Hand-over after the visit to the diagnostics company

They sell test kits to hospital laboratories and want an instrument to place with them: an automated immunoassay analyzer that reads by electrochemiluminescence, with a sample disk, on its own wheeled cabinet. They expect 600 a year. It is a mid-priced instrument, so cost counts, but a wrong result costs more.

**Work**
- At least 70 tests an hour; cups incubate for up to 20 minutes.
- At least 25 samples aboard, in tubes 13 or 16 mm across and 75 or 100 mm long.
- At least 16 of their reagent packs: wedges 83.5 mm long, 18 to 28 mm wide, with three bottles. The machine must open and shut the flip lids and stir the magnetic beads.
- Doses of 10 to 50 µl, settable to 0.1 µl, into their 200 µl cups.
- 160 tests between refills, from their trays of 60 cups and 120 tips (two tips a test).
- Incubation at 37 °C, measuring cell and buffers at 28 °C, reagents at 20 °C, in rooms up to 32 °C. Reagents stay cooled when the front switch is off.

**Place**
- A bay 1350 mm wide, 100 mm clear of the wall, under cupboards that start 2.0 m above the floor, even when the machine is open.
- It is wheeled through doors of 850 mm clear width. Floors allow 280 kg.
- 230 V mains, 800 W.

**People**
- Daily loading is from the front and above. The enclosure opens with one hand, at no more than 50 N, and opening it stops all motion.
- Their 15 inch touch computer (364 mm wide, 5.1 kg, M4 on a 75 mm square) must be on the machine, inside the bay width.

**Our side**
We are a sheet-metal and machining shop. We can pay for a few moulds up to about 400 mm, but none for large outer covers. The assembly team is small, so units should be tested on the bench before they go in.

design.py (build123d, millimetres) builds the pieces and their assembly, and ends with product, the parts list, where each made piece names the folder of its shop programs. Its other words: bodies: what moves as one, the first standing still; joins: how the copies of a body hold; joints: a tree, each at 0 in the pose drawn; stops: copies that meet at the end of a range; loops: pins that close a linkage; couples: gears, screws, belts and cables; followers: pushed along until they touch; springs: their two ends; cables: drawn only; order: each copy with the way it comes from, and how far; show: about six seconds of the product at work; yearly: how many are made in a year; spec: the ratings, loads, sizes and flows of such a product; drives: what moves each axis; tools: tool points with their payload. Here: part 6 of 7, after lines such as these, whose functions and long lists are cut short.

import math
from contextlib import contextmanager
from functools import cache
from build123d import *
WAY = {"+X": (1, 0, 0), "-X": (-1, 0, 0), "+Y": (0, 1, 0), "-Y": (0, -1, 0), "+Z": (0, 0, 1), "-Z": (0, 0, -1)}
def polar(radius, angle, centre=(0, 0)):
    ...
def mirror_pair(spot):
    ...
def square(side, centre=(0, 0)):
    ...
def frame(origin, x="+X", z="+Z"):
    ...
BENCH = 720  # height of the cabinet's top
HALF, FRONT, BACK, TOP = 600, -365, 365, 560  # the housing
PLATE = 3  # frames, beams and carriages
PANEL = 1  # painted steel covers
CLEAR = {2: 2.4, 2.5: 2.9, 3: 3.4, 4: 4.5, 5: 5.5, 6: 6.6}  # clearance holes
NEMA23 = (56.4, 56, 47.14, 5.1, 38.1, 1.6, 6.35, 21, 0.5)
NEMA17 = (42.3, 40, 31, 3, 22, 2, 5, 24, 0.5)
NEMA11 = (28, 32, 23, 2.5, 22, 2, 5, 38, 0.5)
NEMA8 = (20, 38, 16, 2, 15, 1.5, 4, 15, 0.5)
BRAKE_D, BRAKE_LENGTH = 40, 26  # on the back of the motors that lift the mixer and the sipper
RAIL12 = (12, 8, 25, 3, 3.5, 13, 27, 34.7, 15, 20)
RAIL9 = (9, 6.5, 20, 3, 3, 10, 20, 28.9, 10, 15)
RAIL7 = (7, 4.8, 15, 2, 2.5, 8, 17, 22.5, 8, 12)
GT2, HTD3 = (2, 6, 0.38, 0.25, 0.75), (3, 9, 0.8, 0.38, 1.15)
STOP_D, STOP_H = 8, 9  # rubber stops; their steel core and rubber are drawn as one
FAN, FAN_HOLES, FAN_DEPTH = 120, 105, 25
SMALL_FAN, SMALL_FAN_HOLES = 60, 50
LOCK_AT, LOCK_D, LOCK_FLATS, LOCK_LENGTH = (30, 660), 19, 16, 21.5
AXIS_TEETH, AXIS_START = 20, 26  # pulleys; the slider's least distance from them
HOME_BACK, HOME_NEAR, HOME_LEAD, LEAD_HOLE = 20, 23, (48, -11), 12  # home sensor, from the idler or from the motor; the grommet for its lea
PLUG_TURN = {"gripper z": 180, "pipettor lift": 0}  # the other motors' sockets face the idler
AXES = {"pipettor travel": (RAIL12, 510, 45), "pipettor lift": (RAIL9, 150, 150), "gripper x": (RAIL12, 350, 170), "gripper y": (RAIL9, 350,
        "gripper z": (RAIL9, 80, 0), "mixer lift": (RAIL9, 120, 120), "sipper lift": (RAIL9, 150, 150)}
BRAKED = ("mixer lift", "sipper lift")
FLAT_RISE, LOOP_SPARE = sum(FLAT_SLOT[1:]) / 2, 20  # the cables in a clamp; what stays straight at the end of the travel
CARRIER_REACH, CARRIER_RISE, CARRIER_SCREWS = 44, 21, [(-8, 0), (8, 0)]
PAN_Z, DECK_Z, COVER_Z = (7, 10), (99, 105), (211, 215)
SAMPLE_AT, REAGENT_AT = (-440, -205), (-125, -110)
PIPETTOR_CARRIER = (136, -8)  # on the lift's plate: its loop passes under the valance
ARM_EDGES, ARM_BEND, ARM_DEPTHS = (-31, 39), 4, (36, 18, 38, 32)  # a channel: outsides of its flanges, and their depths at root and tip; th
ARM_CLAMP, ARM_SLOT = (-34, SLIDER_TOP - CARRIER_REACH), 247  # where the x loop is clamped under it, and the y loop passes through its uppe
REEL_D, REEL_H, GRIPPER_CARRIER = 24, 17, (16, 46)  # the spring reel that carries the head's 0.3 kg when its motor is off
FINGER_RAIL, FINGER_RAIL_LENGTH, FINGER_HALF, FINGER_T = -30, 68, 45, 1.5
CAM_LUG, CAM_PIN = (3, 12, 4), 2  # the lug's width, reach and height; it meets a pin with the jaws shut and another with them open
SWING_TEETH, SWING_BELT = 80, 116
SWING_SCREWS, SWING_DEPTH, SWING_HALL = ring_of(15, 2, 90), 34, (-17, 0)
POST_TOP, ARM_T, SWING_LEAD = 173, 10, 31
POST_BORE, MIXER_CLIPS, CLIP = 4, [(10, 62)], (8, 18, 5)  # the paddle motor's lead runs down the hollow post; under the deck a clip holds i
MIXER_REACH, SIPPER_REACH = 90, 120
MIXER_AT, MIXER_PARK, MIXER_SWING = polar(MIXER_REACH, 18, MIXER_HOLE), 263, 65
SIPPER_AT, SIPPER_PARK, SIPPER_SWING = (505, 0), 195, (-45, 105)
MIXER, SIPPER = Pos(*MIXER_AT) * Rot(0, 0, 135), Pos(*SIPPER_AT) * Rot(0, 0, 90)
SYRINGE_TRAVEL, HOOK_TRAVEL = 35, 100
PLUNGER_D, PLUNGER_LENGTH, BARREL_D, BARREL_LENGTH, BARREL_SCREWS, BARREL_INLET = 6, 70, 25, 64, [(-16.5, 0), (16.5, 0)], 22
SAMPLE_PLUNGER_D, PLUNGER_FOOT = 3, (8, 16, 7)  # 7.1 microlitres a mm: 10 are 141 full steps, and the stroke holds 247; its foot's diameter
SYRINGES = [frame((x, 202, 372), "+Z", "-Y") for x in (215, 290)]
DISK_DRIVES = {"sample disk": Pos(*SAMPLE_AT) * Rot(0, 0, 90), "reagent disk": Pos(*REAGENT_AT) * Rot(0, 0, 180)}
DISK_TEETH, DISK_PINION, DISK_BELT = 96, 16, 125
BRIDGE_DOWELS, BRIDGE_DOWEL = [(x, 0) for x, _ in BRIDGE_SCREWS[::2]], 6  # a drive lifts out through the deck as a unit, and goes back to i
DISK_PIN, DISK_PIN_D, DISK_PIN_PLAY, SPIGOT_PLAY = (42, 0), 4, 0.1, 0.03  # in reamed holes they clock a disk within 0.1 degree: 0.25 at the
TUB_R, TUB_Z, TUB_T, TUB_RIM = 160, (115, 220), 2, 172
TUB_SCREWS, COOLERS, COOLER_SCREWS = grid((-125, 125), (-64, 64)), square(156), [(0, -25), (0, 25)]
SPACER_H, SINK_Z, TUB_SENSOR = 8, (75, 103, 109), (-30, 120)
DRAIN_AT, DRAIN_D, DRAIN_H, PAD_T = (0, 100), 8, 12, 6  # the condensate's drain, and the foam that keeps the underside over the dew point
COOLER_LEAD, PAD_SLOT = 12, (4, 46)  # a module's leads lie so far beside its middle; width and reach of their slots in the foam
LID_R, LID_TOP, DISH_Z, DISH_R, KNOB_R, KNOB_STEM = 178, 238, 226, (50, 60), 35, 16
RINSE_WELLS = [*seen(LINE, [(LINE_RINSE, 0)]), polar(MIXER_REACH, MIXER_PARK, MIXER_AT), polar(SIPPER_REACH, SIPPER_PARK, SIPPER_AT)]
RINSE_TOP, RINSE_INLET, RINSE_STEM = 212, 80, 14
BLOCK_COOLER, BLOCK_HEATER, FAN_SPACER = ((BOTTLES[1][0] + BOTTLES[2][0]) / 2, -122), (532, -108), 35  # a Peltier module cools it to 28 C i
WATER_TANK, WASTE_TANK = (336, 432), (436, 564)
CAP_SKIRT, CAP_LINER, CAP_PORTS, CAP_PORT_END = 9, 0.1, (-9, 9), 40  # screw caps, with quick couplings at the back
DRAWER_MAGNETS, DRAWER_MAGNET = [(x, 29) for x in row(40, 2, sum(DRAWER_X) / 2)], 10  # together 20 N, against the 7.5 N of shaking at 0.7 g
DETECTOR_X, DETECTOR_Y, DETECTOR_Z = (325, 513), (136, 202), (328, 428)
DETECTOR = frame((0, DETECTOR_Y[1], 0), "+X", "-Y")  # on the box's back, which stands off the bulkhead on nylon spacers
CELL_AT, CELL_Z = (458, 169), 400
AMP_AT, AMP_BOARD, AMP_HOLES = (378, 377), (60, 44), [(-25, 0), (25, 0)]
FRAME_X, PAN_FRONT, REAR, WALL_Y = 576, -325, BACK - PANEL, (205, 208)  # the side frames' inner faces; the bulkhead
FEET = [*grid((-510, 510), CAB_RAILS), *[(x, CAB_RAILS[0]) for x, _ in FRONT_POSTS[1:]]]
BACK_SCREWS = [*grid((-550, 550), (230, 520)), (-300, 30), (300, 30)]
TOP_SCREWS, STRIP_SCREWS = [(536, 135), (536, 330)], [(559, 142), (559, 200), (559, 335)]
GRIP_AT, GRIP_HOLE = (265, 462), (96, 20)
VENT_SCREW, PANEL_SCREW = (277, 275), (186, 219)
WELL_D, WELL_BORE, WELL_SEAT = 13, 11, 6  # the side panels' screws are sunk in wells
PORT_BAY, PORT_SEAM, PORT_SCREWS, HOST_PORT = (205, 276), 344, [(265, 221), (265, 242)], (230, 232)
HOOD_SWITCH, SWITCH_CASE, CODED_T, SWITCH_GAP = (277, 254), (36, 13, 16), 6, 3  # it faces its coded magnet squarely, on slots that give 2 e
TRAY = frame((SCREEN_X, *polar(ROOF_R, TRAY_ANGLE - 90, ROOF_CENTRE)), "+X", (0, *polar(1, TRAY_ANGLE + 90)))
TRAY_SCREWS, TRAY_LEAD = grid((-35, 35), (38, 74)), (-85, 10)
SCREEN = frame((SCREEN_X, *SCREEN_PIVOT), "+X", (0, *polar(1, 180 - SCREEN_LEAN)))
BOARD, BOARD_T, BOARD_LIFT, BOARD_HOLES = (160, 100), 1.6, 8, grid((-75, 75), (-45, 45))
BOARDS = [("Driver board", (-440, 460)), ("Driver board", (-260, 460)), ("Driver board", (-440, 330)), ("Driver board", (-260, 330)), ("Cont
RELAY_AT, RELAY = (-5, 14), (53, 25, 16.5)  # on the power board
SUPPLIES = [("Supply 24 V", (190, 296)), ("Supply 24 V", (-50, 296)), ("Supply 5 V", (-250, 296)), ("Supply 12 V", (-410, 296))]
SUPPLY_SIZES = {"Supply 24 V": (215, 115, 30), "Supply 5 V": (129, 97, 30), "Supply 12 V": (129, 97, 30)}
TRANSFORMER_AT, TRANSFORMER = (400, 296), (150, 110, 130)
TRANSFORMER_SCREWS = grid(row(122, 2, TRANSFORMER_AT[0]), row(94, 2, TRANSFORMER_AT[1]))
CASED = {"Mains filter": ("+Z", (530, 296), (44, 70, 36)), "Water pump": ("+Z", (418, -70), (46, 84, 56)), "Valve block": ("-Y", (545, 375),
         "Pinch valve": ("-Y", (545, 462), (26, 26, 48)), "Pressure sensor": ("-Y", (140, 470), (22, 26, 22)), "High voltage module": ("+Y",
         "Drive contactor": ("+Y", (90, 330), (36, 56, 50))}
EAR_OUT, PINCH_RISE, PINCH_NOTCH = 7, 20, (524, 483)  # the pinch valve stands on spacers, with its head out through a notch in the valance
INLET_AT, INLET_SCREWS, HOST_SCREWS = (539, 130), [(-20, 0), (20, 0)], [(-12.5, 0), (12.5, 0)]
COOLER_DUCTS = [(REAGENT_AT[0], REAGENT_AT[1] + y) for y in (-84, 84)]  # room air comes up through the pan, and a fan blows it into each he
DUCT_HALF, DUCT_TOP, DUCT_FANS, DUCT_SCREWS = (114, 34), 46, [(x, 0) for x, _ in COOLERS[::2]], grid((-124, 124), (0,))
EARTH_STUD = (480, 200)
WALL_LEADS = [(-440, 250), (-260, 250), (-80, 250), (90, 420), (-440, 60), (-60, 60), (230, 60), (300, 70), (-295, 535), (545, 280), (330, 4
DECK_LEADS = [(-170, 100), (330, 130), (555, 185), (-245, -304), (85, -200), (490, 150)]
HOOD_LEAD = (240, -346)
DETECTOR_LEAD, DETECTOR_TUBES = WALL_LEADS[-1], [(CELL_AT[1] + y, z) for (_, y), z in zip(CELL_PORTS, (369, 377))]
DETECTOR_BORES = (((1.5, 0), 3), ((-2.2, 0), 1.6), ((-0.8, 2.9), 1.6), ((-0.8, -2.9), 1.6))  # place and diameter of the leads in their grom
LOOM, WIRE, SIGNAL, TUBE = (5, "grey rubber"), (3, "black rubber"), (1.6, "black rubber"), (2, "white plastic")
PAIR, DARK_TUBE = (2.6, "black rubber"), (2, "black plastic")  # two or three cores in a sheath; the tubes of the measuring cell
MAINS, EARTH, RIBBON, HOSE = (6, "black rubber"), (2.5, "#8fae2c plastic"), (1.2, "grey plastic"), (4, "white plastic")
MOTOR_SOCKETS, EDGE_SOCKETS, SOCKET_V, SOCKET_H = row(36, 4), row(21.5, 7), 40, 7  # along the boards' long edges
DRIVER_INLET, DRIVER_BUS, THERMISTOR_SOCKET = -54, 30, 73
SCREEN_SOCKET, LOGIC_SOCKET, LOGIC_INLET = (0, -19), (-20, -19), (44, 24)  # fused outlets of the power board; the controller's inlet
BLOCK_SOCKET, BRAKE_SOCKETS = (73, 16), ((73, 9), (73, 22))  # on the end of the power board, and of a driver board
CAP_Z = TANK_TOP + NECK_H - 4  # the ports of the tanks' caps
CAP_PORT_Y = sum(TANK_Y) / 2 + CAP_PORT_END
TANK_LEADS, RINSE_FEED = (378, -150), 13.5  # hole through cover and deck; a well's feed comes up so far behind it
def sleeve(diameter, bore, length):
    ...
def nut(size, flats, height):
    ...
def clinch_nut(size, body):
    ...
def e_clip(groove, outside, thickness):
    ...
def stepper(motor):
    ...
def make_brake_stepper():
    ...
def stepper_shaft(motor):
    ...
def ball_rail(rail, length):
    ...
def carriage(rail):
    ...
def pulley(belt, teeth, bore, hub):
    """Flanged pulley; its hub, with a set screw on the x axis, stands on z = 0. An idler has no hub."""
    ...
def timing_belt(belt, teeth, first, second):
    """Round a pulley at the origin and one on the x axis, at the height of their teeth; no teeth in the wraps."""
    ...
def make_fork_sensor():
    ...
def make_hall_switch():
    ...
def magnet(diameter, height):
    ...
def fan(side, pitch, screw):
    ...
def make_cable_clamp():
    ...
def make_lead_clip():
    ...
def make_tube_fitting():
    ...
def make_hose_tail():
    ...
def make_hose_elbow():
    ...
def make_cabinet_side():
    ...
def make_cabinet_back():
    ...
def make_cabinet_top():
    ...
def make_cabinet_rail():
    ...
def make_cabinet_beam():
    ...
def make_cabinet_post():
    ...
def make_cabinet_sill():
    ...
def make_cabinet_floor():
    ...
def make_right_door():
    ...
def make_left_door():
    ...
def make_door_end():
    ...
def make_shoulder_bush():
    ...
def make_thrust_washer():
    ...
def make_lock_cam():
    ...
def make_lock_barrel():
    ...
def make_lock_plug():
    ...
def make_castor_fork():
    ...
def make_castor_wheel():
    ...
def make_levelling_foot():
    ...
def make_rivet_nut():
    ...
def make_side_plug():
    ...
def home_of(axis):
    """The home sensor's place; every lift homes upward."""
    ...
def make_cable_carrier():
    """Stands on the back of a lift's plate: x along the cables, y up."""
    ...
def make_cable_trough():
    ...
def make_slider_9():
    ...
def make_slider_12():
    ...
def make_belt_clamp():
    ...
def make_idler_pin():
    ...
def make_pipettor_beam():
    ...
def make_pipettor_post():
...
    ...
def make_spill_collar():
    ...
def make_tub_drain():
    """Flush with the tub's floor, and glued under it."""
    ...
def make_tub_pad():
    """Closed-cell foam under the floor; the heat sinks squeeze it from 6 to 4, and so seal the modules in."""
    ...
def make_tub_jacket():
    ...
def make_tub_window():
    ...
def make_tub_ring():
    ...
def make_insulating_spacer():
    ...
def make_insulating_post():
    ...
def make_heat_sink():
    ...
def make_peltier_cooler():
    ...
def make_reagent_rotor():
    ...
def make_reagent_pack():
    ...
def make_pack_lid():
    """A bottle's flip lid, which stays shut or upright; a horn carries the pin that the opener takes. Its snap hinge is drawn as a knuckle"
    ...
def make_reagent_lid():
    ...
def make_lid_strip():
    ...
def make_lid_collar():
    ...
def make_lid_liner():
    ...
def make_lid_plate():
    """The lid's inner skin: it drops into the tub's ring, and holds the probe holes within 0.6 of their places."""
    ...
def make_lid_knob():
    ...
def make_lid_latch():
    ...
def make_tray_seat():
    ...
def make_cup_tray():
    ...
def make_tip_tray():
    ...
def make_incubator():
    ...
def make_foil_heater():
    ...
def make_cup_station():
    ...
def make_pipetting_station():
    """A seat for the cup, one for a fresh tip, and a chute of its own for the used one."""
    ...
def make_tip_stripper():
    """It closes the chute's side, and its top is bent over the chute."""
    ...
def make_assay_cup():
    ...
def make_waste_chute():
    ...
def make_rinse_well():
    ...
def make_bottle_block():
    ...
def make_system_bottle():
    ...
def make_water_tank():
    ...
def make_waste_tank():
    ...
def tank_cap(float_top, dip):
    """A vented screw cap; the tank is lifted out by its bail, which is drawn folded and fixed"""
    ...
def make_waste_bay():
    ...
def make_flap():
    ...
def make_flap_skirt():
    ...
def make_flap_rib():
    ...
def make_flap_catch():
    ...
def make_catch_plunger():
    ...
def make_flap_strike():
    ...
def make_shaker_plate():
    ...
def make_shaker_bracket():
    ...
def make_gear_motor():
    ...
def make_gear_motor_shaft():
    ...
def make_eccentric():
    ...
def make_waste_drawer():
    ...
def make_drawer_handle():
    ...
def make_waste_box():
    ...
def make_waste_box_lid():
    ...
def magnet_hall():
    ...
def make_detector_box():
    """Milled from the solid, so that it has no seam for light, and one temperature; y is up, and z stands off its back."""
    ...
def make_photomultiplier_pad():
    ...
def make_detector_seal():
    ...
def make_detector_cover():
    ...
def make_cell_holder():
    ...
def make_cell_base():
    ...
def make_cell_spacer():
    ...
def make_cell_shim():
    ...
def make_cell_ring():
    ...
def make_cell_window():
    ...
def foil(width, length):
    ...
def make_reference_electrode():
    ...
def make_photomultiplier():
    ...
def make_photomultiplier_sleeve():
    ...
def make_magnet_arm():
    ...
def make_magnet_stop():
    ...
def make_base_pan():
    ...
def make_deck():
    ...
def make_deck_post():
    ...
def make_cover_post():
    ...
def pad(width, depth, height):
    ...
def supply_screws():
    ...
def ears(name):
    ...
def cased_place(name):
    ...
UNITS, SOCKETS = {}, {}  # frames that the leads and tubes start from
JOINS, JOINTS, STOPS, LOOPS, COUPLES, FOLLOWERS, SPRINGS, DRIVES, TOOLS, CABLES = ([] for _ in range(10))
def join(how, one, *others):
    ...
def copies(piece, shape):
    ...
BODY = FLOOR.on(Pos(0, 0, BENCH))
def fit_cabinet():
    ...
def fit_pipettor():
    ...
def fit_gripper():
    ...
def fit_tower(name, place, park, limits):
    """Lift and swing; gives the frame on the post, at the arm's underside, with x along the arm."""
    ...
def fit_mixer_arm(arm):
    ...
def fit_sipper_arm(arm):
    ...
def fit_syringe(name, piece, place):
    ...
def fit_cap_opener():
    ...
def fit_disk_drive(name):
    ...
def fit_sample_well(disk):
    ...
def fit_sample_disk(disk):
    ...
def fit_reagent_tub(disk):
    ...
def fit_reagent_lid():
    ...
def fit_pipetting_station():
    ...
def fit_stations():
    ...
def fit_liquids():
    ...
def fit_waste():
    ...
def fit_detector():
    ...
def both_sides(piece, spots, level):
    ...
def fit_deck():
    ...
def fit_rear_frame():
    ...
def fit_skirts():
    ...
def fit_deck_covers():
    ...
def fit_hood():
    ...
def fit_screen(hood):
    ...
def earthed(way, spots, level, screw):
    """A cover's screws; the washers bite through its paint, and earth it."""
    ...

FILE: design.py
def fit_panels():
    both_sides("Panel spacer", [VENT_SCREW], FRAME_X + PLATE)
    BODY.put("Port cover", way="-X")
    BODY.many("Button screw M3x5", "-X", PORT_SCREWS, -FRAME_X - PLATE - PANEL)
    for name, sign, way in (("Left", -1, "-X"), ("Right", 1, "+X")):
        with BODY.group(f"{name.lower()} panel", way, 80):
            join("press", BODY.put(f"{name} panel"), BODY.put("Screw well", frame((sign * (FRAME_X + PLATE), *PANEL_SCREW), "+Y", way), (-sign, 0, 0), 20))
        with BODY.group(f"{name.lower()} vent", way, 80):
            join("press", BODY.put(f"{name} vent cover"), *BODY.many("Pocket grip", way, [GRIP_AT], sign * HALF))  # it snaps in by ribs that aren't drawn
        earthed(way, [VENT_SCREW], sign * HALF, "M4x6")
        earthed(way, [PANEL_SCREW], sign * (FRAME_X + PLATE + WELL_SEAT), "M4x10")
    with BODY.group("top"):
        join("glue", BODY.put("Top cover"), BODY.put("Hinge strip"))
    BODY.many("Button screw M4x5", "+Z", [spot for screw in TOP_SCREWS[:1] + STRIP_SCREWS for spot in mirror_pair(screw)], TOP)
    earthed("+Z", mirror_pair(TOP_SCREWS[1]), TOP, "M4x5")
    BODY.put("Back cover", way="+Y")
    BODY.many("Button screw M4x5", "+Y", BACK_SCREWS[:4], BACK)
    earthed("+Y", BACK_SCREWS[4:], BACK, "M4x5")


def mount_board(unit, piece, spots):
    unit.many("Board spacer", "+Z", spots, 0, 12)
    unit.put(piece, Pos(0, 0, BOARD_LIFT), travel=70)
    unit.many("Button screw M3x6", "+Z", spots, BOARD_LIFT + BOARD_T, 12)


def fit_cased(*ways):
    for name, (way, _, _) in CASED.items():
        if way in ways:
            unit = UNITS[name] = BODY.on(cased_place(name))
            if name == "Pinch valve":
                unit.many("Panel spacer", "+Z", ears(name), -PINCH_RISE)
            unit.put(name)
            unit.many("Button screw M4x8" if name == "Pinch valve" else "Button screw M4x5", "+Z", ears(name), 2)


def fit_supplies():
    for name, spot in SUPPLIES:
        BODY.put(name, Pos(*spot, PAN_Z[1]))
    BODY.many("Button screw M4x6", "-Z", supply_screws(), PAN_Z[0])
    BODY.put("Transformer", Pos(*TRANSFORMER_AT, PAN_Z[1]))
    BODY.many("Button screw M5x6", "+Z", TRANSFORMER_SCREWS, PAN_Z[1] + 3)
    fit_cased("+Z")
    for spot in COOLER_DUCTS:  # 15 W into each heat sink, which stays 13 K over the room
        duct = BODY.on(Pos(*spot))
        duct.put("Fan bracket")
        duct.many("Button screw M4x5", "+Z", DUCT_SCREWS, PAN_Z[1] + 2)
    BODY.many("Fan spacer", "+Z", square(SMALL_FAN_HOLES, BLOCK_COOLER), PAN_Z[1])


def fit_small_fans():
    """Each goes in through the deck's opening for its heat sink."""
    for spots, level in (([(x + u, y + v) for x, y in COOLER_DUCTS for u, v in DUCT_FANS], DUCT_TOP), ([BLOCK_COOLER], PAN_Z[1] + FAN_SPACER)):
        BODY.many("Small fan", "+Z", spots, level, 70)
        BODY.many("Button screw M3x30", "+Z", [hole for centre in spots for hole in square(SMALL_FAN_HOLES, centre)], level + FAN_DEPTH, 40)


def fit_boards():
    for piece, (x, z) in BOARDS:
        unit = BODY.on(frame((x, WALL_Y[1], z), "-X", "+Y"))
        mount_board(unit, piece, BOARD_HOLES)
    join("glue", "Power board-1", unit.put("Motor relay", Pos(*RELAY_AT, BOARD_LIFT + BOARD_T), travel=30))  # soldered on the power board, which is the last
    fit_cased("+Y")
    for piece, level in (("Lock washer", 0), ("Earth lug", 0.6), ("Button screw M4x6", 1.4)):
        BODY.many(piece, "+Y", [EARTH_STUD], WALL_Y[1] + level)


def fit_ports():
    inlet = BODY.on(frame((INLET_AT[0], REAR, INLET_AT[1]), "-X", "+Y"))
    inlet.put("Mains inlet")
    inlet.many("Button screw M3x6", "+Z", INLET_SCREWS, 3)
    port = BODY.on(frame((-FRAME_X - PLATE, *HOST_PORT), "-Y", "-X"))
    port.put("Host port")
    port.many("Button screw M3x5", "+Z", HOST_SCREWS, 1)


def fit_analyzer():
    with BODY.group("analyzer", travel=100):
        pan = BODY.put("Base pan")
        feet = BODY.step([BODY.copy("Rubber foot", Pos(*spot, PAN_Z[0])) for spot in FEET], "-Z")
        join("glue", pan, *feet)
        mixer = fit_tower("mixer", MIXER, MIXER_PARK, (-MIXER_SWING, 0))
        sipper = fit_tower("sipper", SIPPER, SIPPER_PARK, SIPPER_SWING)
        fit_supplies()
        fit_waste()
        fit_deck()
        sample, reagent = (fit_disk_drive(name) for name in DISK_DRIVES)
        fit_small_fans()
        fit_rear_frame()
        fit_ports()
        fit_skirts()
        fit_reagent_tub(reagent)
        fit_cap_opener()
        fit_sample_well(sample)
        fit_pipetting_station()
        fit_stations()
        fit_deck_covers()
        fit_sample_disk(sample)
        fit_reagent_lid()
        fit_liquids()
        fit_gripper()
        fit_pipettor()
        fit_cased("-Y")
        fit_detector()
        for name, piece, place in zip(("pipettor syringe", "sipper syringe"), ("Sample plunger", "Plunger"), SYRINGES):
            fit_syringe(name, piece, place)
        fit_mixer_arm(mixer)
        fit_sipper_arm(sipper)
        fit_screen(fit_hood())
        fit_panels()
    join("rests", "Cabinet top-1", *feet)


def lay(kind, *way):
    """A lead along straight runs, bent to four diameters; a name in the way is the body that carries the next points."""
    body, stations, through = "frame", [], []
    for item in way:
        if isinstance(item, str):
            body = item
        else:
            stations.append((body, Vector(item)))
    runs = [b - a for (_, a), (_, b) in zip(stations, stations[1:])]
    room = [run.length * (0.48 if 0 < k < len(runs) - 1 else 0.95) for k, run in enumerate(runs)]
    for k, (body, point) in enumerate(stations):
        before, after = runs[max(k - 1, 0)].normalized(), runs[min(k, len(runs) - 1)].normalized()
        back = min(4 * kind[0] * math.tan(math.radians(before.get_angle(after)) / 2), *room[max(k - 1, 0):k + 1])
        for spot, heading in ((point - before * back, before), (point + after * back, after))[:2 if back > 0.3 else 1]:
            through.append([body, BODY.point(*spot), BODY.way(tuple(heading))])
    CABLES.append({"d": kind[0], "finish": kind[1], "through": through})


def on(unit, *points):
    """Points of a unit's frame, for lay."""
    return [unit.body, *[Vector(unit.point(*point)) - Vector(0, 0, BENCH) for point in points]]


def plug(name, out=18):
    return on(SOCKETS[name], (0, 0, 0), (0, 0, out))


def board(number, u, edge=-1, lane=264):
    """From the lane behind the boards into a socket on a board's lower or upper edge."""
    x, z = BOARDS[number][1]
    return [(x - u, lane, z + edge * SOCKET_V), (x - u, WALL_Y[1] + BOARD_LIFT + BOARD_T + SOCKET_H, z + edge * SOCKET_V)]


def leave(*socket, **more):
    return board(*socket, **more)[::-1]


def wall(number, *socket, front=180):
    """Through a grommet, beside the leads that are there, and on to a board's socket."""
    count = PASSING[number] = PASSING.get(number, -1) + 1
    (x, z), lane = polar(8.5, 36 * count, WALL_LEADS[number]), 264 + 6 * count
    end = board(*socket, lane=lane) if socket else []
    climb = [(x, lane, 205), (end[0][0], lane, 205)] if end and z < 100 and abs(x - end[0][0]) > 60 else []
    return ["frame", (x, front, z), (x, lane, z), *climb, *end]


def rolling(moving, fixed, travel, way, aside, floor):
    """The loop of a flat cable, from the clamp on a slider to the place where it is held; way: to its bend; floor: the lower run under that place.
    The bend rolls at half the slider's speed, and is drawn standing at the end of its roll"""
    start, end, way, up = on(UNITS[moving], (0, 0, 0))[1], on(fixed, (0, 0, 0))[1], Vector(way), Vector(0, 0, 1)
    side, radius = way.cross(up) * aside, (start.Z - end.Z + floor) / 2
    centre = end + way * (travel / 2 + LOOP_SPARE) + up * (radius - floor) + side
    bend = [centre + way * u + up * v for u, v in [polar(radius / math.cos(math.pi / 12), angle) for angle in range(75, -76, -30)]]
    return [UNITS[moving].body, start + side - way * 7, start + side + way * 7, fixed.body, *bend, end + side + way * 16 - up * floor, end + side + way * 7]


def lay_home_leads():
    """Each home sensor's lead joins its motor's plug."""
    for name in AXES:
        unit, home = UNITS[name], home_of(name)
        ways = {0: [(20, -21, 5), (10, -32, 0), (5, -24.4, -36.5)], 180: [(0, -23, 5), (-20, -23, 5), (-30, -10, 0), (-30, 27, -36.5), (-5, 24.4, -36.5)],
                90: [(HOME_LEAD[0] + 12, -20, 8), (*HOME_LEAD, 8), (*HOME_LEAD, -20), (24.4, -5, -36.5)]}
        lay(SIGNAL, *on(unit, (home, -14, 4.7), (home, -21, 5), *ways[PLUG_TURN.get(name, 90)]))
    for name in ("cap opener", "pipettor syringe", "sipper syringe"):
        lay(PAIR, *on(UNITS[name], (16, 26.5, 29), (16, 26, 17), (26, 18, 11), (25, -26, -20), (5, -25, -36.5)))
    for name in ("mixer", "sipper"):
        lay(PAIR, *on(SOCKETS[f"{name} swing home"], (0, 0, 0), (0, 0, 10), (0, 0, 21)), *on(UNITS[f"{name} swing"], (-45, -28, -14), (-25, -5, -36.5)))
    for side, x in (("front", 16), ("rear", -16)):  # the jaws' sensors share the finger motor's plug
        lay(SIGNAL, *plug(f"{side} finger home", 9), *on(UNITS["fingers"], (x, 20, -10), (x, -16, -26), (0, -16, -34.5), (0, -12.5, -34.5)))
    lay(SIGNAL, *plug("sample disk home", 12), (-495, -245, 54), (-495, -70, 60), (-440, -60, 94))
    lay(SIGNAL, *plug("reagent disk home", 12), (-85, -66, 54), (-270, -66, 54), (-270, -110, 94))


def pipettor_loop(aside):
    """Round the lift's plate, through the loop, and off the back of the beam."""
    lift, trough = UNITS["pipettor lift"], UNITS["pipettor trough"]
    loop = rolling("pipettor carrier", trough, AXES["pipettor travel"][1], UNITS["pipettor travel"].way("-X"), aside, FLAT_RISE - 1.2)
    level = PIPETTOR_CARRIER[0] + CARRIER_RISE + FLAT_RISE
    return [*on(lift, (level, -40 + aside, 0), (level, -40 + aside, aside - PLATE - CARRIER_REACH)), *loop, *on(trough, (14 - aside, aside, 0), (22 - aside, 50, 0))]


def gripper_x_loop(aside):
    """From behind the y motor, under the arm, through the loop, and down to the bulkhead."""
    trough = UNITS["gripper trough"]
    return [*on(UNITS["gripper y"], (30, 12, -50), (ARM_CLAMP[0] - aside, 12, -50), (ARM_CLAMP[0] - aside, ARM_EDGES[0] - FLAT_RISE, -50)),
            *rolling("x clamp", trough, AXES["gripper x"][1], WAY["-X"], aside, FLAT_RISE - 0.8), *on(trough, (22, aside, 0), (60, aside, 0), (90, 24, 0))]


def gripper_y_loop(aside):
    """Through the loop on the arm's upper flange, down its slot, and back inside the channel."""
    arm, top = UNITS["gripper y"], ARM_EDGES[1]
    slot, z, under = arm.on(Pos(ARM_SLOT - 4, top + 0.8, ARM_CLAMP[1])), ARM_CLAMP[1] + aside, top - PLATE - FLAT_RISE
    return [*rolling("gripper carrier", slot, AXES["gripper y"][1], WAY["-Y"], aside, 0), *on(arm, (ARM_SLOT - 4, top + 0.8, z), (ARM_SLOT - 11, under, z), (ARM_SLOT - 40, under, z), (70, 20, z))]


def mixer_loop(aside, radius):
    """From under the mixer's bracket a lead hangs in a loop below the deck, which takes up the lift; it is drawn at its lowest"""
    clip, (x, y) = UNITS["mixer clip"], MIXER_CLIPS[0]
    return [*on(BODY.on(MIXER), (x + aside, 0, 22), (x + aside, 32, 22), (x + aside, 32, DECK_Z[0] - radius)), *on(clip, (-6, aside, radius), (10, aside, radius)),
            (2 + aside, -45, 76), (2 + aside, 16, 64 + aside), (-90, 74, 64 + aside), (-90, 150, 64 + aside)]


def lay_motor_looms():
    a, b, c, d = MOTOR_SOCKETS
    lay(LOOM, *plug("sample disk motor", 28), (-440, 0, 60), *wall(4, 2, d))
    lay(LOOM, *plug("reagent disk motor", 30), (-305, -70, 60), (-305, 110, 60), *wall(4, 2, c))
    lay(LOOM, *plug("cap opener motor", 30), *wall(0, 2, b))
    lay(LOOM, *plug("pipettor travel motor", 34), (-400, 110, 345), *wall(0, 2, a))
    lay(LOOM, *plug("mixer lift motor", 20), *wall(5, 3, d))
    lay(LOOM, *plug("sipper lift motor", 22), (340, 140, 84), *wall(7, 3, c))
    lay(LOOM, *plug("gripper x motor", 20), (440, 168, 292), *wall(11, 1, d, front=168))
    lay(WIRE, *plug("magnet", 24), (423, 268, 349), (120, 268, 400), *board(1, c, lane=268))
    lay(WIRE, *plug("pipettor syringe motor", 12), (130, 138, 345), *wall(3, 0, a))
    lay(WIRE, *plug("sipper syringe motor", 18), (130, 132, 352), *wall(3, 0, b))
    # Loops that follow the slides
    lay(WIRE, *on(UNITS["mixer swing"], (-23.65, 0, -36.5), (-42, 0, -36.5), (-44, 0, -54)), *mixer_loop(5, 1.5), *wall(5, 3, b))
    lay(WIRE, *on(UNITS["sipper swing"], (-23.65, 0, -36.5), (SWING_LEAD - swing_motor_x(), 0, -36.5), (SWING_LEAD - swing_motor_x(), 0, 45)),
        "frame", (548, 135, 290), (548, 135, 170), (*DECK_LEADS[5], 130), (*DECK_LEADS[5], 78), (340, 150, 78), *wall(7, 3, a))
    lay(RIBBON, *plug("pipettor lift motor", 4), *on(UNITS["pipettor lift"], (0, -28, -2), (30, -34, 2)), *pipettor_loop(0), *wall(1, 0, d))
    lay(RIBBON, *plug("gripper y motor", 12), *gripper_x_loop(0), *wall(12, 1, b))
    lay(RIBBON, *plug("gripper z motor", 5), *on(UNITS["gripper z"], (-8.5, 32, -44)), *gripper_y_loop(4), *gripper_x_loop(5), *wall(12, 1, a))
    lay(RIBBON, *plug("fingers", 10), *on(UNITS["fingers"], (0, -22, -46), (34, -22, -46)), *on(UNITS["gripper z"], (40, -40, 20), (44, -42, -6), (-28, -30, -20), (-28, 28, -51), (-8.5, 32, -51)),
        *gripper_y_loop(-4), *gripper_x_loop(-5), *wall(12, 0, c))
    for name, grommet, socket, way in zip(BRAKED, (5, 7), BRAKE_SOCKETS, ([(-68, 136, 50)], [(531, 196, 70), (500, 198, 72), (330, 196, 72)])):  # each brake has an output of its own, on its lift's driver
        lay(PAIR, *on(UNITS[name], *[(0, 0, -PLATE - NEMA17[1] - BRAKE_LENGTH - out) for out in (0, 5)]), *way, *wall(grommet, 3, socket[0], socket[1] / SOCKET_V, front=196))


def lay_sensor_leads():
    s = EDGE_SOCKETS
    lay(WIRE, *on(UNITS["reader"], (20, 0, 20), (47, 0, 20)), (*DECK_LEADS[3], 70), (-330, -250, 70), (-330, 110, 70), *wall(4, 4, s[6]))
    lay(WIRE, *on(UNITS["code reader"], (0, -13, 20), (0, -73, 20)), (DECK_LEADS[3][0] + 4, DECK_LEADS[3][1], 118), (DECK_LEADS[3][0] + 4, DECK_LEADS[3][1], 66), (-324, -250, 66), (-324, 110, 66), *wall(4, 4, -THERMISTOR_SOCKET, 0))
    lay(RIBBON, *on(UNITS["nozzle"], (-34, 40, 16), (-34, 40, 26), (16, 40, 26)), *on(UNITS["pipettor lift"], (80, -46, 38), (80, -46, 8)), *pipettor_loop(-6), *wall(1, 4, s[5]))  # it hangs in a loop for the lift
    lay(SIGNAL, *on(UNITS["probe"], (-60, 0, 16), (-60, 0, 32), (-120, 0, 32)), "frame", (545, 90, 425), (545, 135, 300), *wall(9, 4, s[4]))
    lay(SIGNAL, *on(UNITS["nozzle"], (-23, 38, 9.8), (-23, 38, 16), (14, 14, 16), (14, 0, 6), (14, 0, -14), (2.5, 0, -14)))  # level board to nozzle
    lay(SIGNAL, *on(UNITS["probe"], (-49, 2, 9.8), (-49, 2, 16), (-28, 17, 14), (-12, 17, -16), (-1.1, 1.1, -16)))  # and to the sipper's probe
    for x in (sum(WATER_TANK) / 2 + CAP_PORTS[1], sum(WASTE_TANK) / 2 + CAP_PORTS[1]):
        lay(SIGNAL, (x, CAP_PORT_Y, CAP_Z), (x, -185, CAP_Z), (TANK_LEADS[0] + 4, TANK_LEADS[1], CAP_Z), (TANK_LEADS[0] + 4, TANK_LEADS[1], 85), (335, -130, 85), (290, 120, 70), *wall(6, 4, s[3]))
    lay(SIGNAL, (140, 183, 470), (140, 172, 470), *wall(3, 4, s[2], front=165))
    (x, y), (wire, anode, sensor, flag) = CELL_AT, (DETECTOR_LEAD[0] + aside for (aside, _), _ in DETECTOR_BORES)
    high, low = (DETECTOR_LEAD[1] + up for (_, up), _ in DETECTOR_BORES[2:])
    lay(WIRE, (AMP_AT[0], 182, 362), (AMP_AT[0], 168, 362), (wire, 168, DETECTOR_LEAD[1]), (wire, 274, DETECTOR_LEAD[1]), (120, 274, 410), *board(4, s[1], lane=274))
    lay(SIGNAL, (x - 28, y, CELL_Z + 3.5), (414, y, 405), (398, y, 391), (398, 182, 391))  # the platinum electrodes' leads; their ends under the spacer aren't drawn
    lay(SIGNAL, (x + 26, y - 17, CELL_Z - 9), (494, y - 17, CELL_Z - 9), (494, 146, 358), (420, 146, 358), (401, y, 391), (401, 182, 391))  # its reference electrode
    lay(WIRE, (x, y, 516), (x, y, 533), (432, y, 533), (428, y, 500), *wall(10, front=y), (390, 264, 490), (390, 222, 490))  # high voltage
    lay(SIGNAL, (x + 3, y, 516), (x + 3, y, 537), (429, y + 5, 537), (426, y + 5, 504), *wall(10, front=y + 5), (anode, 270, 342), (anode, 174, 342), (358, 174, 391), (358, 182, 391))  # anode
    lay(PAIR, (455, 204, 398), (455, 204, 415), (455, 280, 415), (120, 280, 440), *board(4, THERMISTOR_SOCKET, 0, 280))  # the detector's Peltier module
    lay(SIGNAL, *on(UNITS["cell sensor"], (0, 0, 8), (0, 0, 18)), (412, 186, 404), (412, 186, high), (sensor, 186, high), (sensor, 284, high), (120, 284, 444), *board(4, THERMISTOR_SOCKET, -0.1, 284))  # and its thermistor
    lay(SIGNAL, *on(BODY.on(DETECTOR * magnet_hall()), (12, 0, 1.5), (49.4, 0, 1.5)), (flag, 179.5, low), (flag, 250, low), (423, 250, 349), *plug("magnet", 3)[::-1][:2])  # the magnet's Hall switch, to its motor's plug
    lay(SIGNAL, (410, 222, 490), (410, 262, 490), (300, 262, 440), *board(4, s[0], lane=262))
    lay(WIRE, (-569, *HOST_PORT), (-545, *HOST_PORT), (-520, 300, 250), (-200, 300, 400), *board(4, s[6], 1, 300))
    lay(LOOM, *on(UNITS["screen"], (45, -70, 30), (45, -70, 4), (42, -126, 36), (0, -134, 52), (-60, -118, 36)), *on(UNITS["hood"].on(SCREEN.inverse() * TRAY), (*TRAY_LEAD, 6), (*TRAY_LEAD, -34), (TRAY_LEAD[0], 90, -27)),
        (-295, 70, 535), *wall(8, 4, s[5], 1, front=130))
    lay(WIRE, *on(UNITS["screen"], (38, -70, 30), (38, -70, 4), (36, -121, 36), (0, -129, 50), (-58, -113, 36)),
        *on(UNITS["hood"].on(SCREEN.inverse() * TRAY), (TRAY_LEAD[0] + 4.5, TRAY_LEAD[1], 6), (TRAY_LEAD[0] + 4.5, TRAY_LEAD[1], -34), (TRAY_LEAD[0] + 4.5, 90, -27)),
        (-290.5, 70, 535), *wall(8, 5, SCREEN_SOCKET[0], SCREEN_SOCKET[1] / SOCKET_V, front=130))  # the screen's 12 V, in cores of 1 mm2
    lay(WIRE, *on(UNITS["screen"], (167, 60, 98), (167, 80, 98), (188, 70, 98), (188, -40, 97), (176, -78, 96), (158, -70, 96), (160, -30, 92)))  # the touch pen's cord


def lay_power():
    s, terminals = EDGE_SOCKETS, [(x + SUPPLY_SIZES[name][0] / 2 - 8, y, PAN_Z[1] + 14) for name, (x, y) in SUPPLIES]
    lay(MAINS, (539, 340, 120), (539, 310, 120), (530, 310, 46))
    lay(EARTH, (546, 340, 112), (546, 320, 112), (540, 260, 170), (530, 210.3, EARTH_STUD[1]), (EARTH_STUD[0] + 14, 210.3, EARTH_STUD[1]))
    lay(MAINS, (530, 280, 46), (530, 280, 85), (475, 280, 85))
    lay(MAINS, (325, 316, 90), (terminals[0][0], 316, 90), (terminals[0][0], 316, terminals[0][2]))
    lay(MAINS, (-363, -308, 38), (-363, 120, 38), *wall(4), (-380, 312, 120), (260, 310, 120), (325, 305, 110))  # to and from the front switch
    for k, (x, y, z) in enumerate(terminals):
        if k:
            lay(WIRE, (terminals[k - 1][0], y + 34, z), (terminals[k - 1][0], y + 34, 70), (x, y + 16, 70), (x, y + 16, z))  # mains, looped on
        lay(LOOM, (x, y - 20, z), (x, y - 20, 150), (-80 - s[k], y - 14, 230), *board(5, s[k], lane=y - 14))
    lay(LOOM, *leave(5, s[0], 1), (60, 285, 370), (90, 285, 345), (90, 258, 345))  # through the contactor to the drivers
    lay(LOOM, (90, 258, 315), (90, 292, 315), (-180, 292, 395), (-380, 292, 395))
    for number in range(4):
        x, z = BOARDS[number][1]
        lay(WIRE, (x - DRIVER_INLET, 292, 395), *board(number, DRIVER_INLET, 1, 292)[abs(z + SOCKET_V - 395) < 10:])
        lay(RIBBON, *leave(4, s[number], 1, 236 + 2 * number), *board(number, DRIVER_BUS, 1, 236 + 2 * number))
    lay(RIBBON, *leave(4, s[4], 1, 246), *board(5, s[6], 1, 246))
    lay(WIRE, *leave(5, LOGIC_SOCKET[0], LOGIC_SOCKET[1] / SOCKET_V, 250), *board(4, LOGIC_INLET[0], LOGIC_INLET[1] / SOCKET_V, 250))
    lay(PAIR, (HOOD_SWITCH[0] - SWITCH_CASE[0] / 2, HOOD_LEAD[1], HOOD_SWITCH[1]), (*HOOD_LEAD, HOOD_SWITCH[1]), (*HOOD_LEAD, 198), (85, -320, 198), (*DECK_LEADS[4], 160), (*DECK_LEADS[4], 60), (-4, -160, 56), (-4, 14, 56), (-96, 70, 56), (-96, 150, 56), *wall(5, 5, s[1], 1))
    (left, front), (right, rear) = ((x + REAGENT_AT[0], y + REAGENT_AT[1]) for x, y in COOLERS[::3])
    dip = ((20, 111), (36, 111), (43, 104))  # from a module's middle, past its sink and down under the foam
    lay(SIGNAL, *[(left + out, front + COOLER_LEAD, z) for out, z in dip], *[(right - out, front + COOLER_LEAD, z) for out, z in dip[::-1]])  # the four coolers lie in series
    for x in (left + COOLER_LEAD, right + COOLER_LEAD):
        lay(SIGNAL, *[(x, front + out, z) for out, z in dip], *[(x, rear - out, z) for out, z in dip[::-1]])
        lay(WIRE, (x, rear + 20, 111), (x, rear + 86, 110), (DECK_LEADS[0][0], 70, 110), (DECK_LEADS[0][0], 85, 120), (*DECK_LEADS[0], 118), (*DECK_LEADS[0], 65), (-90, 150, 64), *wall(5, 5, s[4]))
    x, y = REAGENT_AT[0] + TUB_SENSOR[0], REAGENT_AT[1] + TUB_SENSOR[1]
    lay(SIGNAL, (x, y + 6, 111), (x, y + 42, 111), (x - 9, 65, 110), (x - 11, 85, 118), (x - 11, 100, 116), (x - 11, 100, 68), (-90, 150, 68), *wall(5, 5, THERMISTOR_SOCKET, 0))
    for _, y in COOLER_DUCTS:  # two fans on each lead
        lay(PAIR, (left + SMALL_FAN / 2, y, 52), (right - SMALL_FAN / 2, y, 52))
        lay(PAIR, (right + SMALL_FAN / 2, y, 52), (-1, y, 52), (-1, 17, 52), (-93, 73, 52), (-93, 150, 52), *wall(5, 5, s[2], 1))
    for x in (-551, 551):
        lay(PAIR, (x, 325, 330), (x * 0.9, 325, 330), (x * 0.3, 306, 380), *board(5, s[2], 1, 306))
    lay(WIRE, (255, 74, 131), (255, 110, 128), (*DECK_LEADS[1], 128), (*DECK_LEADS[1], 72), *wall(7, 5, s[5]))
    x, y = BLOCK_HEATER
    lay(WIRE, (x, y + 10, 110.5), (x, -72, 109), (440, -72, 109), (440, 110, 112), (345, 110, 120), (DECK_LEADS[1][0] + 3, 133, 124), (DECK_LEADS[1][0] + 3, 133, 66), *wall(7, 5, s[6]))
    x, y = BLOCK_COOLER  # its module and its fan share a plug
    riser, socket = (DECK_LEADS[1][0] - 3, 127), (5, BLOCK_SOCKET[0], BLOCK_SOCKET[1] / SOCKET_V)
    lay(PAIR, (x + COOLER_LEAD, y + 20, 111), (x + COOLER_LEAD, -78, 110.5), (446, -78, 109), (446, 114, 112), (345, 116, 122), (*riser, 126), (*riser, 62), *wall(7, *socket))
    lay(PAIR, (x, y + SMALL_FAN / 2, 58), (x, -76, 58), (452, -74, 86), (446, -50, 86), (446, 60, 86), (riser[0] + 8, riser[1], 80), *wall(7, *socket))
    lay(WIRE, (287, -60, 45), (308, -60, 45), (308, 130, 60), *wall(7, 5, s[3], 1))
    lay(SIGNAL, *plug("waste box home", 20), (262, -90, 80), (294, -60, 70), (294, -60, 52), (287, -60, 52))  # the waste box's switch shares the shaker's plug
    lay(WIRE, (430, -28, 22), (430, 40, 22), (320, 130, 55), *wall(7, 5, s[4], 1))
    lay(PAIR, *on(UNITS["paddle"], (0, 0, 14.8), (0, 0, 27), (-MIXER_REACH, 0, 27), (-MIXER_REACH, 0, -POST_TOP - SWING_DEPTH - 14)), *mixer_loop(-5, 1.5), *wall(5, 5, s[3], 1))
    lay(WIRE, (545, 161, 351), (545, 148, 351), (545, 148, 300), *wall(9, 5, s[5], 1))
    lay(PAIR, (553, 175, 449), (553, 175, 436), (553, 151, 428), (553, 151, 395), (539, 143, 375), (539, 143, 295), *wall(9, 5, s[5] + 4, 1))


def lay_tubes():
    x, y = TANK_LEADS
    riser = DECK_LEADS[2]
    lay(HOSE, (sum(WATER_TANK) / 2 + CAP_PORTS[0], CAP_PORT_Y, CAP_Z), (x - 3, y + 2, CAP_Z), (x - 3, y + 2, 22), (406, -140, 22), (406, -112, 22))  # water to the pump
    lay(HOSE, (441, -90, 22), (riser[0] + 10, -90, 22), (riser[0] + 14, 170, 22), (*riser, 60), (*riser, 300), (555, 196, 318), (555, 196, 339))
    for syringe, z in ((189, 443), (264, 448)):  # valves to the syringes
        lay(TUBE, (530, 196, z - 45), (521, 196, z - 45), (521, 197, z), (335, 197, z), (325, 152, z + 25), (325, 152, 497), (305, 142, 497), (syringe, 142, 497), (syringe, 153.5, 497))
    lay(TUBE, (189, 174, 547), (189, 174, 555), (162, 174, 555), (162, 200, 470), (151, 200, 470))
    lay(TUBE, *on(UNITS["nozzle"], (0, 0, 20), (0, 0, 34), (22, 20, 34)), *on(UNITS["pipettor lift"], (70, -50, 48), (70, -50, 8)), *pipettor_loop(6), (-190, 198, 410), (-100, 200, 460), (100, 200, 470), (129, 200, 470))
    (y_out, z_out), (y_in, z_in) = DETECTOR_TUBES
    lay(DARK_TUBE, *on(UNITS["probe"], (0, 0, 20), (0, 0, 38), (-120, 0, 38)), "frame", (521, 100, 420), (521, 160, 400), (521, y_in, z_in), (CELL_AT[0], y_in, z_in), (CELL_AT[0], y_in, CELL_Z - 8))
    lay(DARK_TUBE, (CELL_AT[0], y_out, CELL_Z - 15), (CELL_AT[0], y_out, z_out), (526, y_out, z_out), (526, 141, 415), (545, 141, 430), (545, 141, 450))
    lay(TUBE, (533, 141, 462), (527, 141, 462), (527, 198, 462), (355, 198, 462), (355, 190, 555), (264, 174, 555), (264, 174, 547))
    trunk = [(riser[0] - 15, 160, 72), (330, 128, 30), (90, 135, 30)]
    ways = ([*trunk, (20, 185, 30), (-100, 140, 30), (-335, 60, 60)], [*trunk, (96, 40, 30), (96, -70, 30)], [trunk[0], (465, 150, 70), (440, -5, 60)])
    for (wx, wy), way in zip(RINSE_WELLS, ways):
        lay(WIRE[:1] + TUBE[1:], (wx, wy + RINSE_FEED, DECK_Z[1] + RINSE_INLET - 11.5), (wx, wy + RINSE_FEED, 78), *way[::-1], (riser[0] - 4, riser[1], 74), (riser[0] - 4, riser[1], 300), (535, 196, 318), (535, 196, 339))
        drain = [(u, v, w + 7) for u, v, w in way[:0:-1]] if len(way) > 3 else [(wx, wy + 30, 34)]
        lay(HOSE, (wx, wy, DECK_Z[1] - RINSE_STEM - 11), (wx, wy, 56), *drain, (458, 20, 30), (458, -50, 22), (441, -50, 22))
    u, v = REAGENT_AT[0] + DRAIN_AT[0], REAGENT_AT[1] + DRAIN_AT[1]
    lay(HOSE, (u, v, TUB_Z[0] - TUB_T - DRAIN_H - 11), (u, v, 68), (u, 40, 50), (-100, 140, 44), (20, 185, 44), (90, 135, 44), (330, 128, 44), (452, 20, 36), (452, -36, 22), (441, -36, 22))  # the tub's condensate
    lay(HOSE, (545, 196, 339), (545, 196, 318), (riser[0], riser[1] - 4.5, 300), (riser[0], riser[1] - 4.5, 80), (riser[0], 196, 22), (464, 196, 22), (464, -44, 22), (441, -44, 22))  # what the sipper's syringe has drawn
    lay(HOSE, (395, -60, 22), (335, -60, 22), (335, -140, 22), (x, y - 4, 50), (x, y - 4, CAP_Z + 3), *[(sum(WASTE_TANK) / 2 + CAP_PORTS[0], CAP_PORT_Y + out, CAP_Z) for out in (30, 0)])  # the pump's second head, to the waste tank


PASSING = {}


def lay_cables():
    for section in (lay_home_leads, lay_motor_looms, lay_sensor_leads, lay_power, lay_tubes):
        section()


fit_cabinet()
fit_analyzer()
lay_cables()

if __name__ == "__main__":
    assembly = Compound(children=[
        *copies("Stepper 56", stepper(NEMA23)),  # Stepper 56
        *copies("Stepper 56 shaft", stepper_shaft(NEMA23)),  # Stepper 56 shaft
        *copies("Stepper 42", stepper(NEMA17)),  # Stepper 42
        *copies("Stepper 42 shaft", stepper_shaft(NEMA17)),  # Stepper 42 shaft
        *copies("Brake stepper", make_brake_stepper()),  # Brake stepper
        *copies("Brake stepper shaft", stepper_shaft(NEMA17)),  # Brake stepper shaft
        *copies("Stepper 28", stepper(NEMA11)),  # Stepper 28
        *copies("Stepper 28 shaft", stepper_shaft(NEMA11)),  # Stepper 28 shaft
        *copies("Stepper 20", stepper(NEMA8)),  # Stepper 20
        *copies("Stepper 20 shaft", stepper_shaft(NEMA8)),  # Stepper 20 shaft
        *copies("Fork sensor", make_fork_sensor()),  # Fork sensor
        *copies("Hall switch", make_hall_switch()),  # Hall switch

        *copies("Flag magnet", magnet(4, 2)),  # Flag magnet
        *copies("Fan", fan(FAN, FAN_HOLES, 4)),  # Fan
        *copies("Small fan", fan(SMALL_FAN, SMALL_FAN_HOLES, 3)),  # Small fan
        *copies("Tube fitting", make_tube_fitting()),  # Tube fitting
        *copies("Hose tail", make_hose_tail()),  # Hose tail
        *copies("Hose elbow", make_hose_elbow()),  # Hose elbow
        *copies("Rubber stop", sleeve(STOP_D, CLEAR[3], STOP_H)),  # Rubber stop
        *copies("Clinch nut M4", clinch_nut(4, 7.9)),  # Clinch nut M4
        *copies("Clinch nut M5", clinch_nut(5, 8.7)),  # Clinch nut M5
        *copies("Cabinet side", make_cabinet_side()),  # Cabinet side
        *copies("Cabinet back", make_cabinet_back()),  # Cabinet back
        *copies("Cabinet top", make_cabinet_top()),  # Cabinet top
        *copies("Cabinet floor", make_cabinet_floor()),  # Cabinet floor
        *copies("Cabinet sill", make_cabinet_sill()),  # Cabinet sill
        *copies("Cabinet post", make_cabinet_post()),  # Cabinet post
        *copies("Cabinet rail", make_cabinet_rail()),  # Cabinet rail
        *copies("Cabinet beam", make_cabinet_beam()),  # Cabinet beam
        *copies("Right door", make_right_door()),  # Right door
        *copies("Left door", make_left_door()),  # Left door
        *copies("Door end", make_door_end()),  # Door end
        *copies("Shoulder bush", make_shoulder_bush()),  # Shoulder bush
        *copies("Thrust washer", make_thrust_washer()),  # Thrust washer
        *copies("Lock cam", make_lock_cam()),  # Lock cam
        *copies("Lock barrel", make_lock_barrel()),  # Lock barrel
        *copies("Lock plug", make_lock_plug()),  # Lock plug
        *copies("Lock nut", nut(LOCK_D, 22, 3)),  # Lock nut
        *copies("Castor fork", make_castor_fork()),  # Castor fork
        *copies("Castor wheel", make_castor_wheel()),  # Castor wheel
        *copies("Levelling foot", make_levelling_foot()),  # Levelling foot
        *copies("Rivet nut", make_rivet_nut()),  # Rivet nut
        *copies("Side plug", make_side_plug()),  # Side plug
        *copies("Slider 9", make_slider_9()),  # Slider 9
        *copies("Slider 12", make_slider_12()),  # Slider 12
        *copies("Belt clamp", make_belt_clamp()),  # Belt clamp
        *copies("Idler pin", make_idler_pin()),  # Idler pin
        *copies("Cable carrier", make_cable_carrier()),  # Cable carrier
        *copies("Cable trough", make_cable_trough()),  # Cable trough
        *copies("Cable clamp", make_cable_clamp()),  # Cable clamp
        *copies("Lead clip", make_lead_clip()),  # Lead clip
        *copies("Pipettor beam", make_pipettor_beam()),  # Pipettor beam
        *copies("Pipettor post", make_pipettor_post()),  # Pipettor post
        *copies("Pipettor lift plate", make_pipettor_lift_plate()),  # Pipettor lift plate
        *copies("Nozzle arm", make_nozzle_arm()),  # Nozzle arm
        *copies("Probe holder", make_probe_holder()),  # Probe holder
        *copies("Nozzle", make_nozzle()),  # Nozzle
        *copies("Gripper beam", make_gripper_beam()),  # Gripper beam
        *copies("Gripper post", make_gripper_post()),  # Gripper post
        *copies("Gripper arm", make_gripper_arm()),  # Gripper arm
        *copies("Gripper arm root", make_gripper_arm_root()),  # Gripper arm root
        *copies("Gripper lift plate", make_gripper_lift_plate()),  # Gripper lift plate
        *copies("Gripper head", make_gripper_head()),  # Gripper head
        *copies("Finger", make_finger()),  # Finger
        *copies("Finger vane", make_finger_vane()),  # Finger vane
        *copies("Spring post", make_spring_post()),  # Spring post
        *copies("Finger spring", make_finger_spring()),  # Finger spring
        *copies("Finger cam", make_finger_cam()),  # Finger cam
        *copies("Cam stop", magnet(CAM_PIN, 8)),  # Cam stop
        *copies("Mixer tower", make_mixer_tower()),  # Mixer tower
        *copies("Sipper tower", make_sipper_tower()),  # Sipper tower
        *copies("Swing bracket", make_swing_bracket()),  # Swing bracket
        *copies("Swing housing", make_swing_housing()),  # Swing housing
        *copies("Swing post", make_swing_post()),  # Swing post
        *copies("Mixer arm", make_mixer_arm()),  # Mixer arm
        *copies("Sipper arm", make_sipper_arm()),  # Sipper arm
        *copies("Sipper probe", make_sipper_probe()),  # Sipper probe
        *copies("Paddle coupling", make_paddle_coupling()),  # Paddle coupling
        *copies("Paddle shaft", make_paddle_shaft()),  # Paddle shaft
        *copies("Paddle", make_paddle()),  # Paddle
        *copies("Syringe frame", make_syringe_frame()),  # Syringe frame
        *copies("Cap opener frame", make_cap_opener_frame()),  # Cap opener frame
        *copies("Cap opener post", make_cap_opener_post()),  # Cap opener post
        *copies("Nut bracket", make_nut_bracket()),  # Nut bracket
        *copies("Plunger", make_plunger()),  # Plunger
        *copies("Sample plunger", make_sample_plunger()),  # Sample plunger
        *copies("Plunger foot", make_plunger_foot()),  # Plunger foot
        *copies("Plunger guide", make_plunger_guide()),  # Plunger guide
        *copies("Sample plunger guide", make_sample_plunger_guide()),  # Sample plunger guide
        *copies("Syringe barrel", make_syringe_barrel()),  # Syringe barrel
        *copies("Cap hook", make_cap_hook()),  # Cap hook
        *copies("Plunger seal", lip_seal(PLUNGER_D)),  # Plunger seal
        *copies("Sample plunger seal", lip_seal(SAMPLE_PLUNGER_D)),  # Sample plunger seal
        *copies("Pipette tip", make_pipette_tip()),  # Pipette tip
        *copies("Holder nut", nut(8, 13, 4)),  # Holder nut
        *copies("Well nut", nut(10, 16, 5)),  # Well nut
        *copies("Lift spring", sleeve(REEL_D, CLEAR[3], REEL_H)),  # Lift spring
        *copies("E-clip 6", e_clip(6, 12, 0.7)),  # E-clip 6
        *copies("Shim ring", sleeve(10.4, 8.1, 1)),  # Shim ring
        *copies("Bearing 688 outer", sleeve(16, 10.8, 5)),  # Bearing 688 outer
        *copies("Bearing 688 inner", sleeve(10.6, 8, 5)),  # Bearing 688 inner
        *copies("Pulley 20", pulley(GT2, AXIS_TEETH, NEMA17[6], 16)),  # Pulley 20
        *copies("Pulley 80", pulley(GT2, SWING_TEETH, 8, 20)),  # Pulley 80
        *copies("Idler", pulley(GT2, AXIS_TEETH, 5, 0)),  # Idler
        *copies("Swing belt", timing_belt(GT2, SWING_BELT, SWING_TEETH, AXIS_TEETH)),  # Swing belt
        *copies("Belt 1164", timing_belt(GT2, 582, AXIS_TEETH, AXIS_TEETH)),  # Belt 1164
        *copies("Belt 844", timing_belt(GT2, 422, AXIS_TEETH, AXIS_TEETH)),  # Belt 844
        *copies("Belt 444", timing_belt(GT2, 222, AXIS_TEETH, AXIS_TEETH)),  # Belt 444
        *copies("Belt 384", timing_belt(GT2, 192, AXIS_TEETH, AXIS_TEETH)),  # Belt 384
        *copies("Belt 304", timing_belt(GT2, 152, AXIS_TEETH, AXIS_TEETH)),  # Belt 304
        *copies("Rail 544", ball_rail(RAIL12, 544)),  # Rail 544
        *copies("Carriage 544", carriage(RAIL12)),  # Carriage 544
        *copies("Rail 384", ball_rail(RAIL12, 384)),  # Rail 384
        *copies("Carriage 384", carriage(RAIL12)),  # Carriage 384
        *copies("Rail 378", ball_rail(RAIL9, 378)),  # Rail 378
        *copies("Carriage 378", carriage(RAIL9)),  # Carriage 378
        *copies("Rail 178", ball_rail(RAIL9, 178)),  # Rail 178
        *copies("Carriage 178", carriage(RAIL9)),  # Carriage 178
        *copies("Rail 148", ball_rail(RAIL9, 148)),  # Rail 148
        *copies("Carriage 148", carriage(RAIL9)),  # Carriage 148
        *copies("Rail 128", ball_rail(RAIL9, 128)),  # Rail 128
        *copies("Carriage 128", carriage(RAIL9)),  # Carriage 128
        *copies("Rail 108", ball_rail(RAIL9, 108)),  # Rail 108
        *copies("Carriage 108", carriage(RAIL9)),  # Carriage 108
        *copies("Rail 63", ball_rail(RAIL9, 63)),  # Rail 63
        *copies("Carriage 63", carriage(RAIL9)),  # Carriage 63
        *copies("Finger rail", ball_rail(RAIL7, FINGER_RAIL_LENGTH)),  # Finger rail
        *copies("Finger carriage", carriage(RAIL7)),  # Finger carriage
        *copies("Mixer motor", make_mixer_motor()),  # Mixer motor
        *copies("Mixer motor shaft", make_mixer_motor_shaft()),  # Mixer motor shaft
        *copies("Screw motor", make_screw_motor()),  # Screw motor
        *copies("Lead screw", lead_screw(SYRINGE_TRAVEL)),  # Lead screw
        *copies("Lead nut", make_lead_nut()),  # Lead nut
        *copies("Opener motor", make_screw_motor()),  # Opener motor
        *copies("Opener screw", lead_screw(HOOK_TRAVEL)),  # Opener screw
        *copies("Opener nut", make_lead_nut()),  # Opener nut
        *copies("Drive bridge", make_drive_bridge()),  # Drive bridge
        *copies("Bearing housing", make_bearing_housing()),  # Bearing housing
        *copies("Disk spindle", make_disk_spindle()),  # Disk spindle
        *copies("Disk hub", make_disk_hub()),  # Disk hub
        *copies("Index disc", make_index_disc()),  # Index disc
        *copies("Sensor bracket", make_sensor_bracket()),  # Sensor bracket
        *copies("Sample base", make_sample_base()),  # Sample base
        *copies("Sample disk", make_sample_disk()),  # Sample disk
        *copies("Tube spring", make_tube_spring()),  # Tube spring
        *copies("Sample well", make_sample_well()),  # Sample well
        *copies("Well window", make_well_window()),  # Well window
        *copies("Well collar", make_well_collar()),  # Well collar
        *copies("Well floor", make_well_floor()),  # Well floor
        *copies("Reagent tub", make_reagent_tub()),  # Reagent tub
        *copies("Spill collar", make_spill_collar()),  # Spill collar
        *copies("Tub drain", make_tub_drain()),  # Tub drain
        *copies("Tub jacket", make_tub_jacket()),  # Tub jacket
        *copies("Tub pad", make_tub_pad()),  # Tub pad
        *copies("Tub ring", make_tub_ring()),  # Tub ring
        *copies("Tub window", make_tub_window()),  # Tub window
        *copies("Insulating spacer", make_insulating_spacer()),  # Insulating spacer
        *copies("Insulating post", make_insulating_post()),  # Insulating post
        *copies("Heat sink", make_heat_sink()),  # Heat sink
        *copies("Reagent rotor", make_reagent_rotor()),  # Reagent rotor
        *copies("Reagent lid", make_reagent_lid()),  # Reagent lid
        *copies("Lid strip", make_lid_strip()),  # Lid strip
        *copies("Lid collar", make_lid_collar()),  # Lid collar
        *copies("Lid liner", make_lid_liner()),  # Lid liner
        *copies("Lid plate", make_lid_plate()),  # Lid plate
        *copies("Lid knob", make_lid_knob()),  # Lid knob
        *copies("Lid latch", make_lid_latch()),  # Lid latch
        *copies("Latch stop", magnet(3, 6)),  # Latch stop
        *copies("Latch washer", sleeve(30, KNOB_STEM + 0.5, 2)),  # Latch washer
        *copies("Tray seat", make_tray_seat()),  # Tray seat
        *copies("Incubator", make_incubator()),  # Incubator
        *copies("Cup station", make_cup_station()),  # Cup station
        *copies("Pipetting station", make_pipetting_station()),  # Pipetting station
        *copies("Tip stripper", make_tip_stripper()),  # Tip stripper
        *copies("Waste chute", make_waste_chute()),  # Waste chute
        *copies("Rinse well", make_rinse_well()),  # Rinse well
        *copies("Bottle block", make_bottle_block()),  # Bottle block
        *copies("Water tank", make_water_tank()),  # Water tank
        *copies("Waste tank", make_waste_tank()),  # Waste tank
        *copies("Waste bay", make_waste_bay()),  # Waste bay
        *copies("Flap", make_flap()),  # Flap
        *copies("Flap skirt", make_flap_skirt()),  # Flap skirt
        *copies("Flap rib", make_flap_rib()),  # Flap rib
        *copies("Shaker plate", make_shaker_plate()),  # Shaker plate
        *copies("Shaker bracket", make_shaker_bracket()),  # Shaker bracket
        *copies("Eccentric", make_eccentric()),  # Eccentric
        *copies("Waste drawer", make_waste_drawer()),  # Waste drawer
        *copies("Drawer handle", make_drawer_handle()),  # Drawer handle
        *copies("Waste box", make_waste_box()),  # Waste box
        *copies("Waste box lid", make_waste_box_lid()),  # Waste box lid
        *copies("Detector box", make_detector_box()),  # Detector box
        *copies("Detector cover", make_detector_cover()),  # Detector cover
        *copies("Detector seal", make_detector_seal()),  # Detector seal
        *copies("Cell holder", make_cell_holder()),  # Cell holder
        *copies("Cell base", make_cell_base()),  # Cell base
        *copies("Cell spacer", make_cell_spacer()),  # Cell spacer
        *copies("Cell shim", make_cell_shim()),  # Cell shim
        *copies("Cell window", make_cell_window()),  # Cell window
        *copies("Cell ring", make_cell_ring()),  # Cell ring
        *copies("Photomultiplier sleeve", make_photomultiplier_sleeve()),  # Photomultiplier sleeve
        *copies("Photomultiplier pad", make_photomultiplier_pad()),  # Photomultiplier pad
        *copies("Magnet arm", make_magnet_arm()),  # Magnet arm
        *copies("Bearing 6001 outer", sleeve(28, 17.3, 8)),  # Bearing 6001 outer
        *copies("Bearing 6001 inner", sleeve(17.1, 12, 8)),  # Bearing 6001 inner
        *copies("Drive pin", magnet(3, 12)),  # Drive pin
        *copies("Station dowel", magnet(3, 12)),  # Station dowel
        *copies("Bridge dowel", magnet(BRIDGE_DOWEL, 12)),  # Bridge dowel
        *copies("Disk pin", magnet(DISK_PIN_D, 8)),  # Disk pin
        *copies("Spindle shim", sleeve(17, 12.1, 1)),  # Spindle shim
        *copies("Pulley 96", pulley(HTD3, DISK_TEETH, 12, 22)),  # Pulley 96
        *copies("Pulley 16", pulley(HTD3, DISK_PINION, NEMA23[6], 16)),  # Pulley 16
        *copies("Disk belt", timing_belt(HTD3, DISK_BELT, DISK_TEETH, DISK_PINION)),  # Disk belt
        *copies("Thumb screw", make_thumb_screw()),  # Thumb screw
        *copies("Sample tube", make_sample_tube()),  # Sample tube
        *copies("Barcode reader", make_barcode_reader()),  # Barcode reader
        *copies("Peltier cooler", make_peltier_cooler()),  # Peltier cooler
        *copies("Block cooler", make_peltier_cooler()),  # Block cooler
        *copies("Tub thermistor", pad(6, 12, 3)),  # Tub thermistor
        *copies("Detector thermistor", magnet(2.9, 8)),  # Detector thermistor
        *copies("Sleeve jacket", sleeve(41, 34, 84)),  # Sleeve jacket
        *copies("Reagent pack", make_reagent_pack()),  # Reagent pack
        *copies("Pack lid", make_pack_lid()),  # Pack lid
        *copies("Cup tray", make_cup_tray()),  # Cup tray
        *copies("Tip tray", make_tip_tray()),  # Tip tray
        *copies("Assay cup", make_assay_cup()),  # Assay cup
        *copies("Foil heater", make_foil_heater()),  # Foil heater
        *copies("System bottle", make_system_bottle()),  # System bottle
        *copies("Tank cap", tank_cap(-180, 215)),  # Tank cap
        *copies("Waste cap", tank_cap(-25, 20)),  # Waste cap
        *copies("Flap catch", make_flap_catch()),  # Flap catch
        *copies("Catch plunger", make_catch_plunger()),  # Catch plunger
        *copies("Flap strike", make_flap_strike()),  # Flap strike
        *copies("Gear motor", make_gear_motor()),  # Gear motor
        *copies("Gear motor shaft", make_gear_motor_shaft()),  # Gear motor shaft
        *copies("Working electrode", foil(4.5, 4.5)),  # Working electrode
        *copies("Counter electrode", foil(4, 1.5)),  # Counter electrode
        *copies("Reference electrode", make_reference_electrode()),  # Reference electrode
        *copies("Photomultiplier", make_photomultiplier()),  # Photomultiplier
        *copies("Drawer magnet", magnet(DRAWER_MAGNET, 3)),  # Drawer magnet
        *copies("Capture magnet", magnet(5, 5)),  # Capture magnet
        *copies("Magnet stop", make_magnet_stop()),  # Magnet stop
        *copies("Detector spacer", sleeve(10, CLEAR[4], WALL_Y[0] - DETECTOR_Y[1])),  # Detector spacer
        *copies("Base pan", make_base_pan()),  # Base pan
        *copies("Deck", make_deck()),  # Deck
        *copies("Deck post", make_deck_post()),  # Deck post
        *copies("Cover post", make_cover_post()),  # Cover post
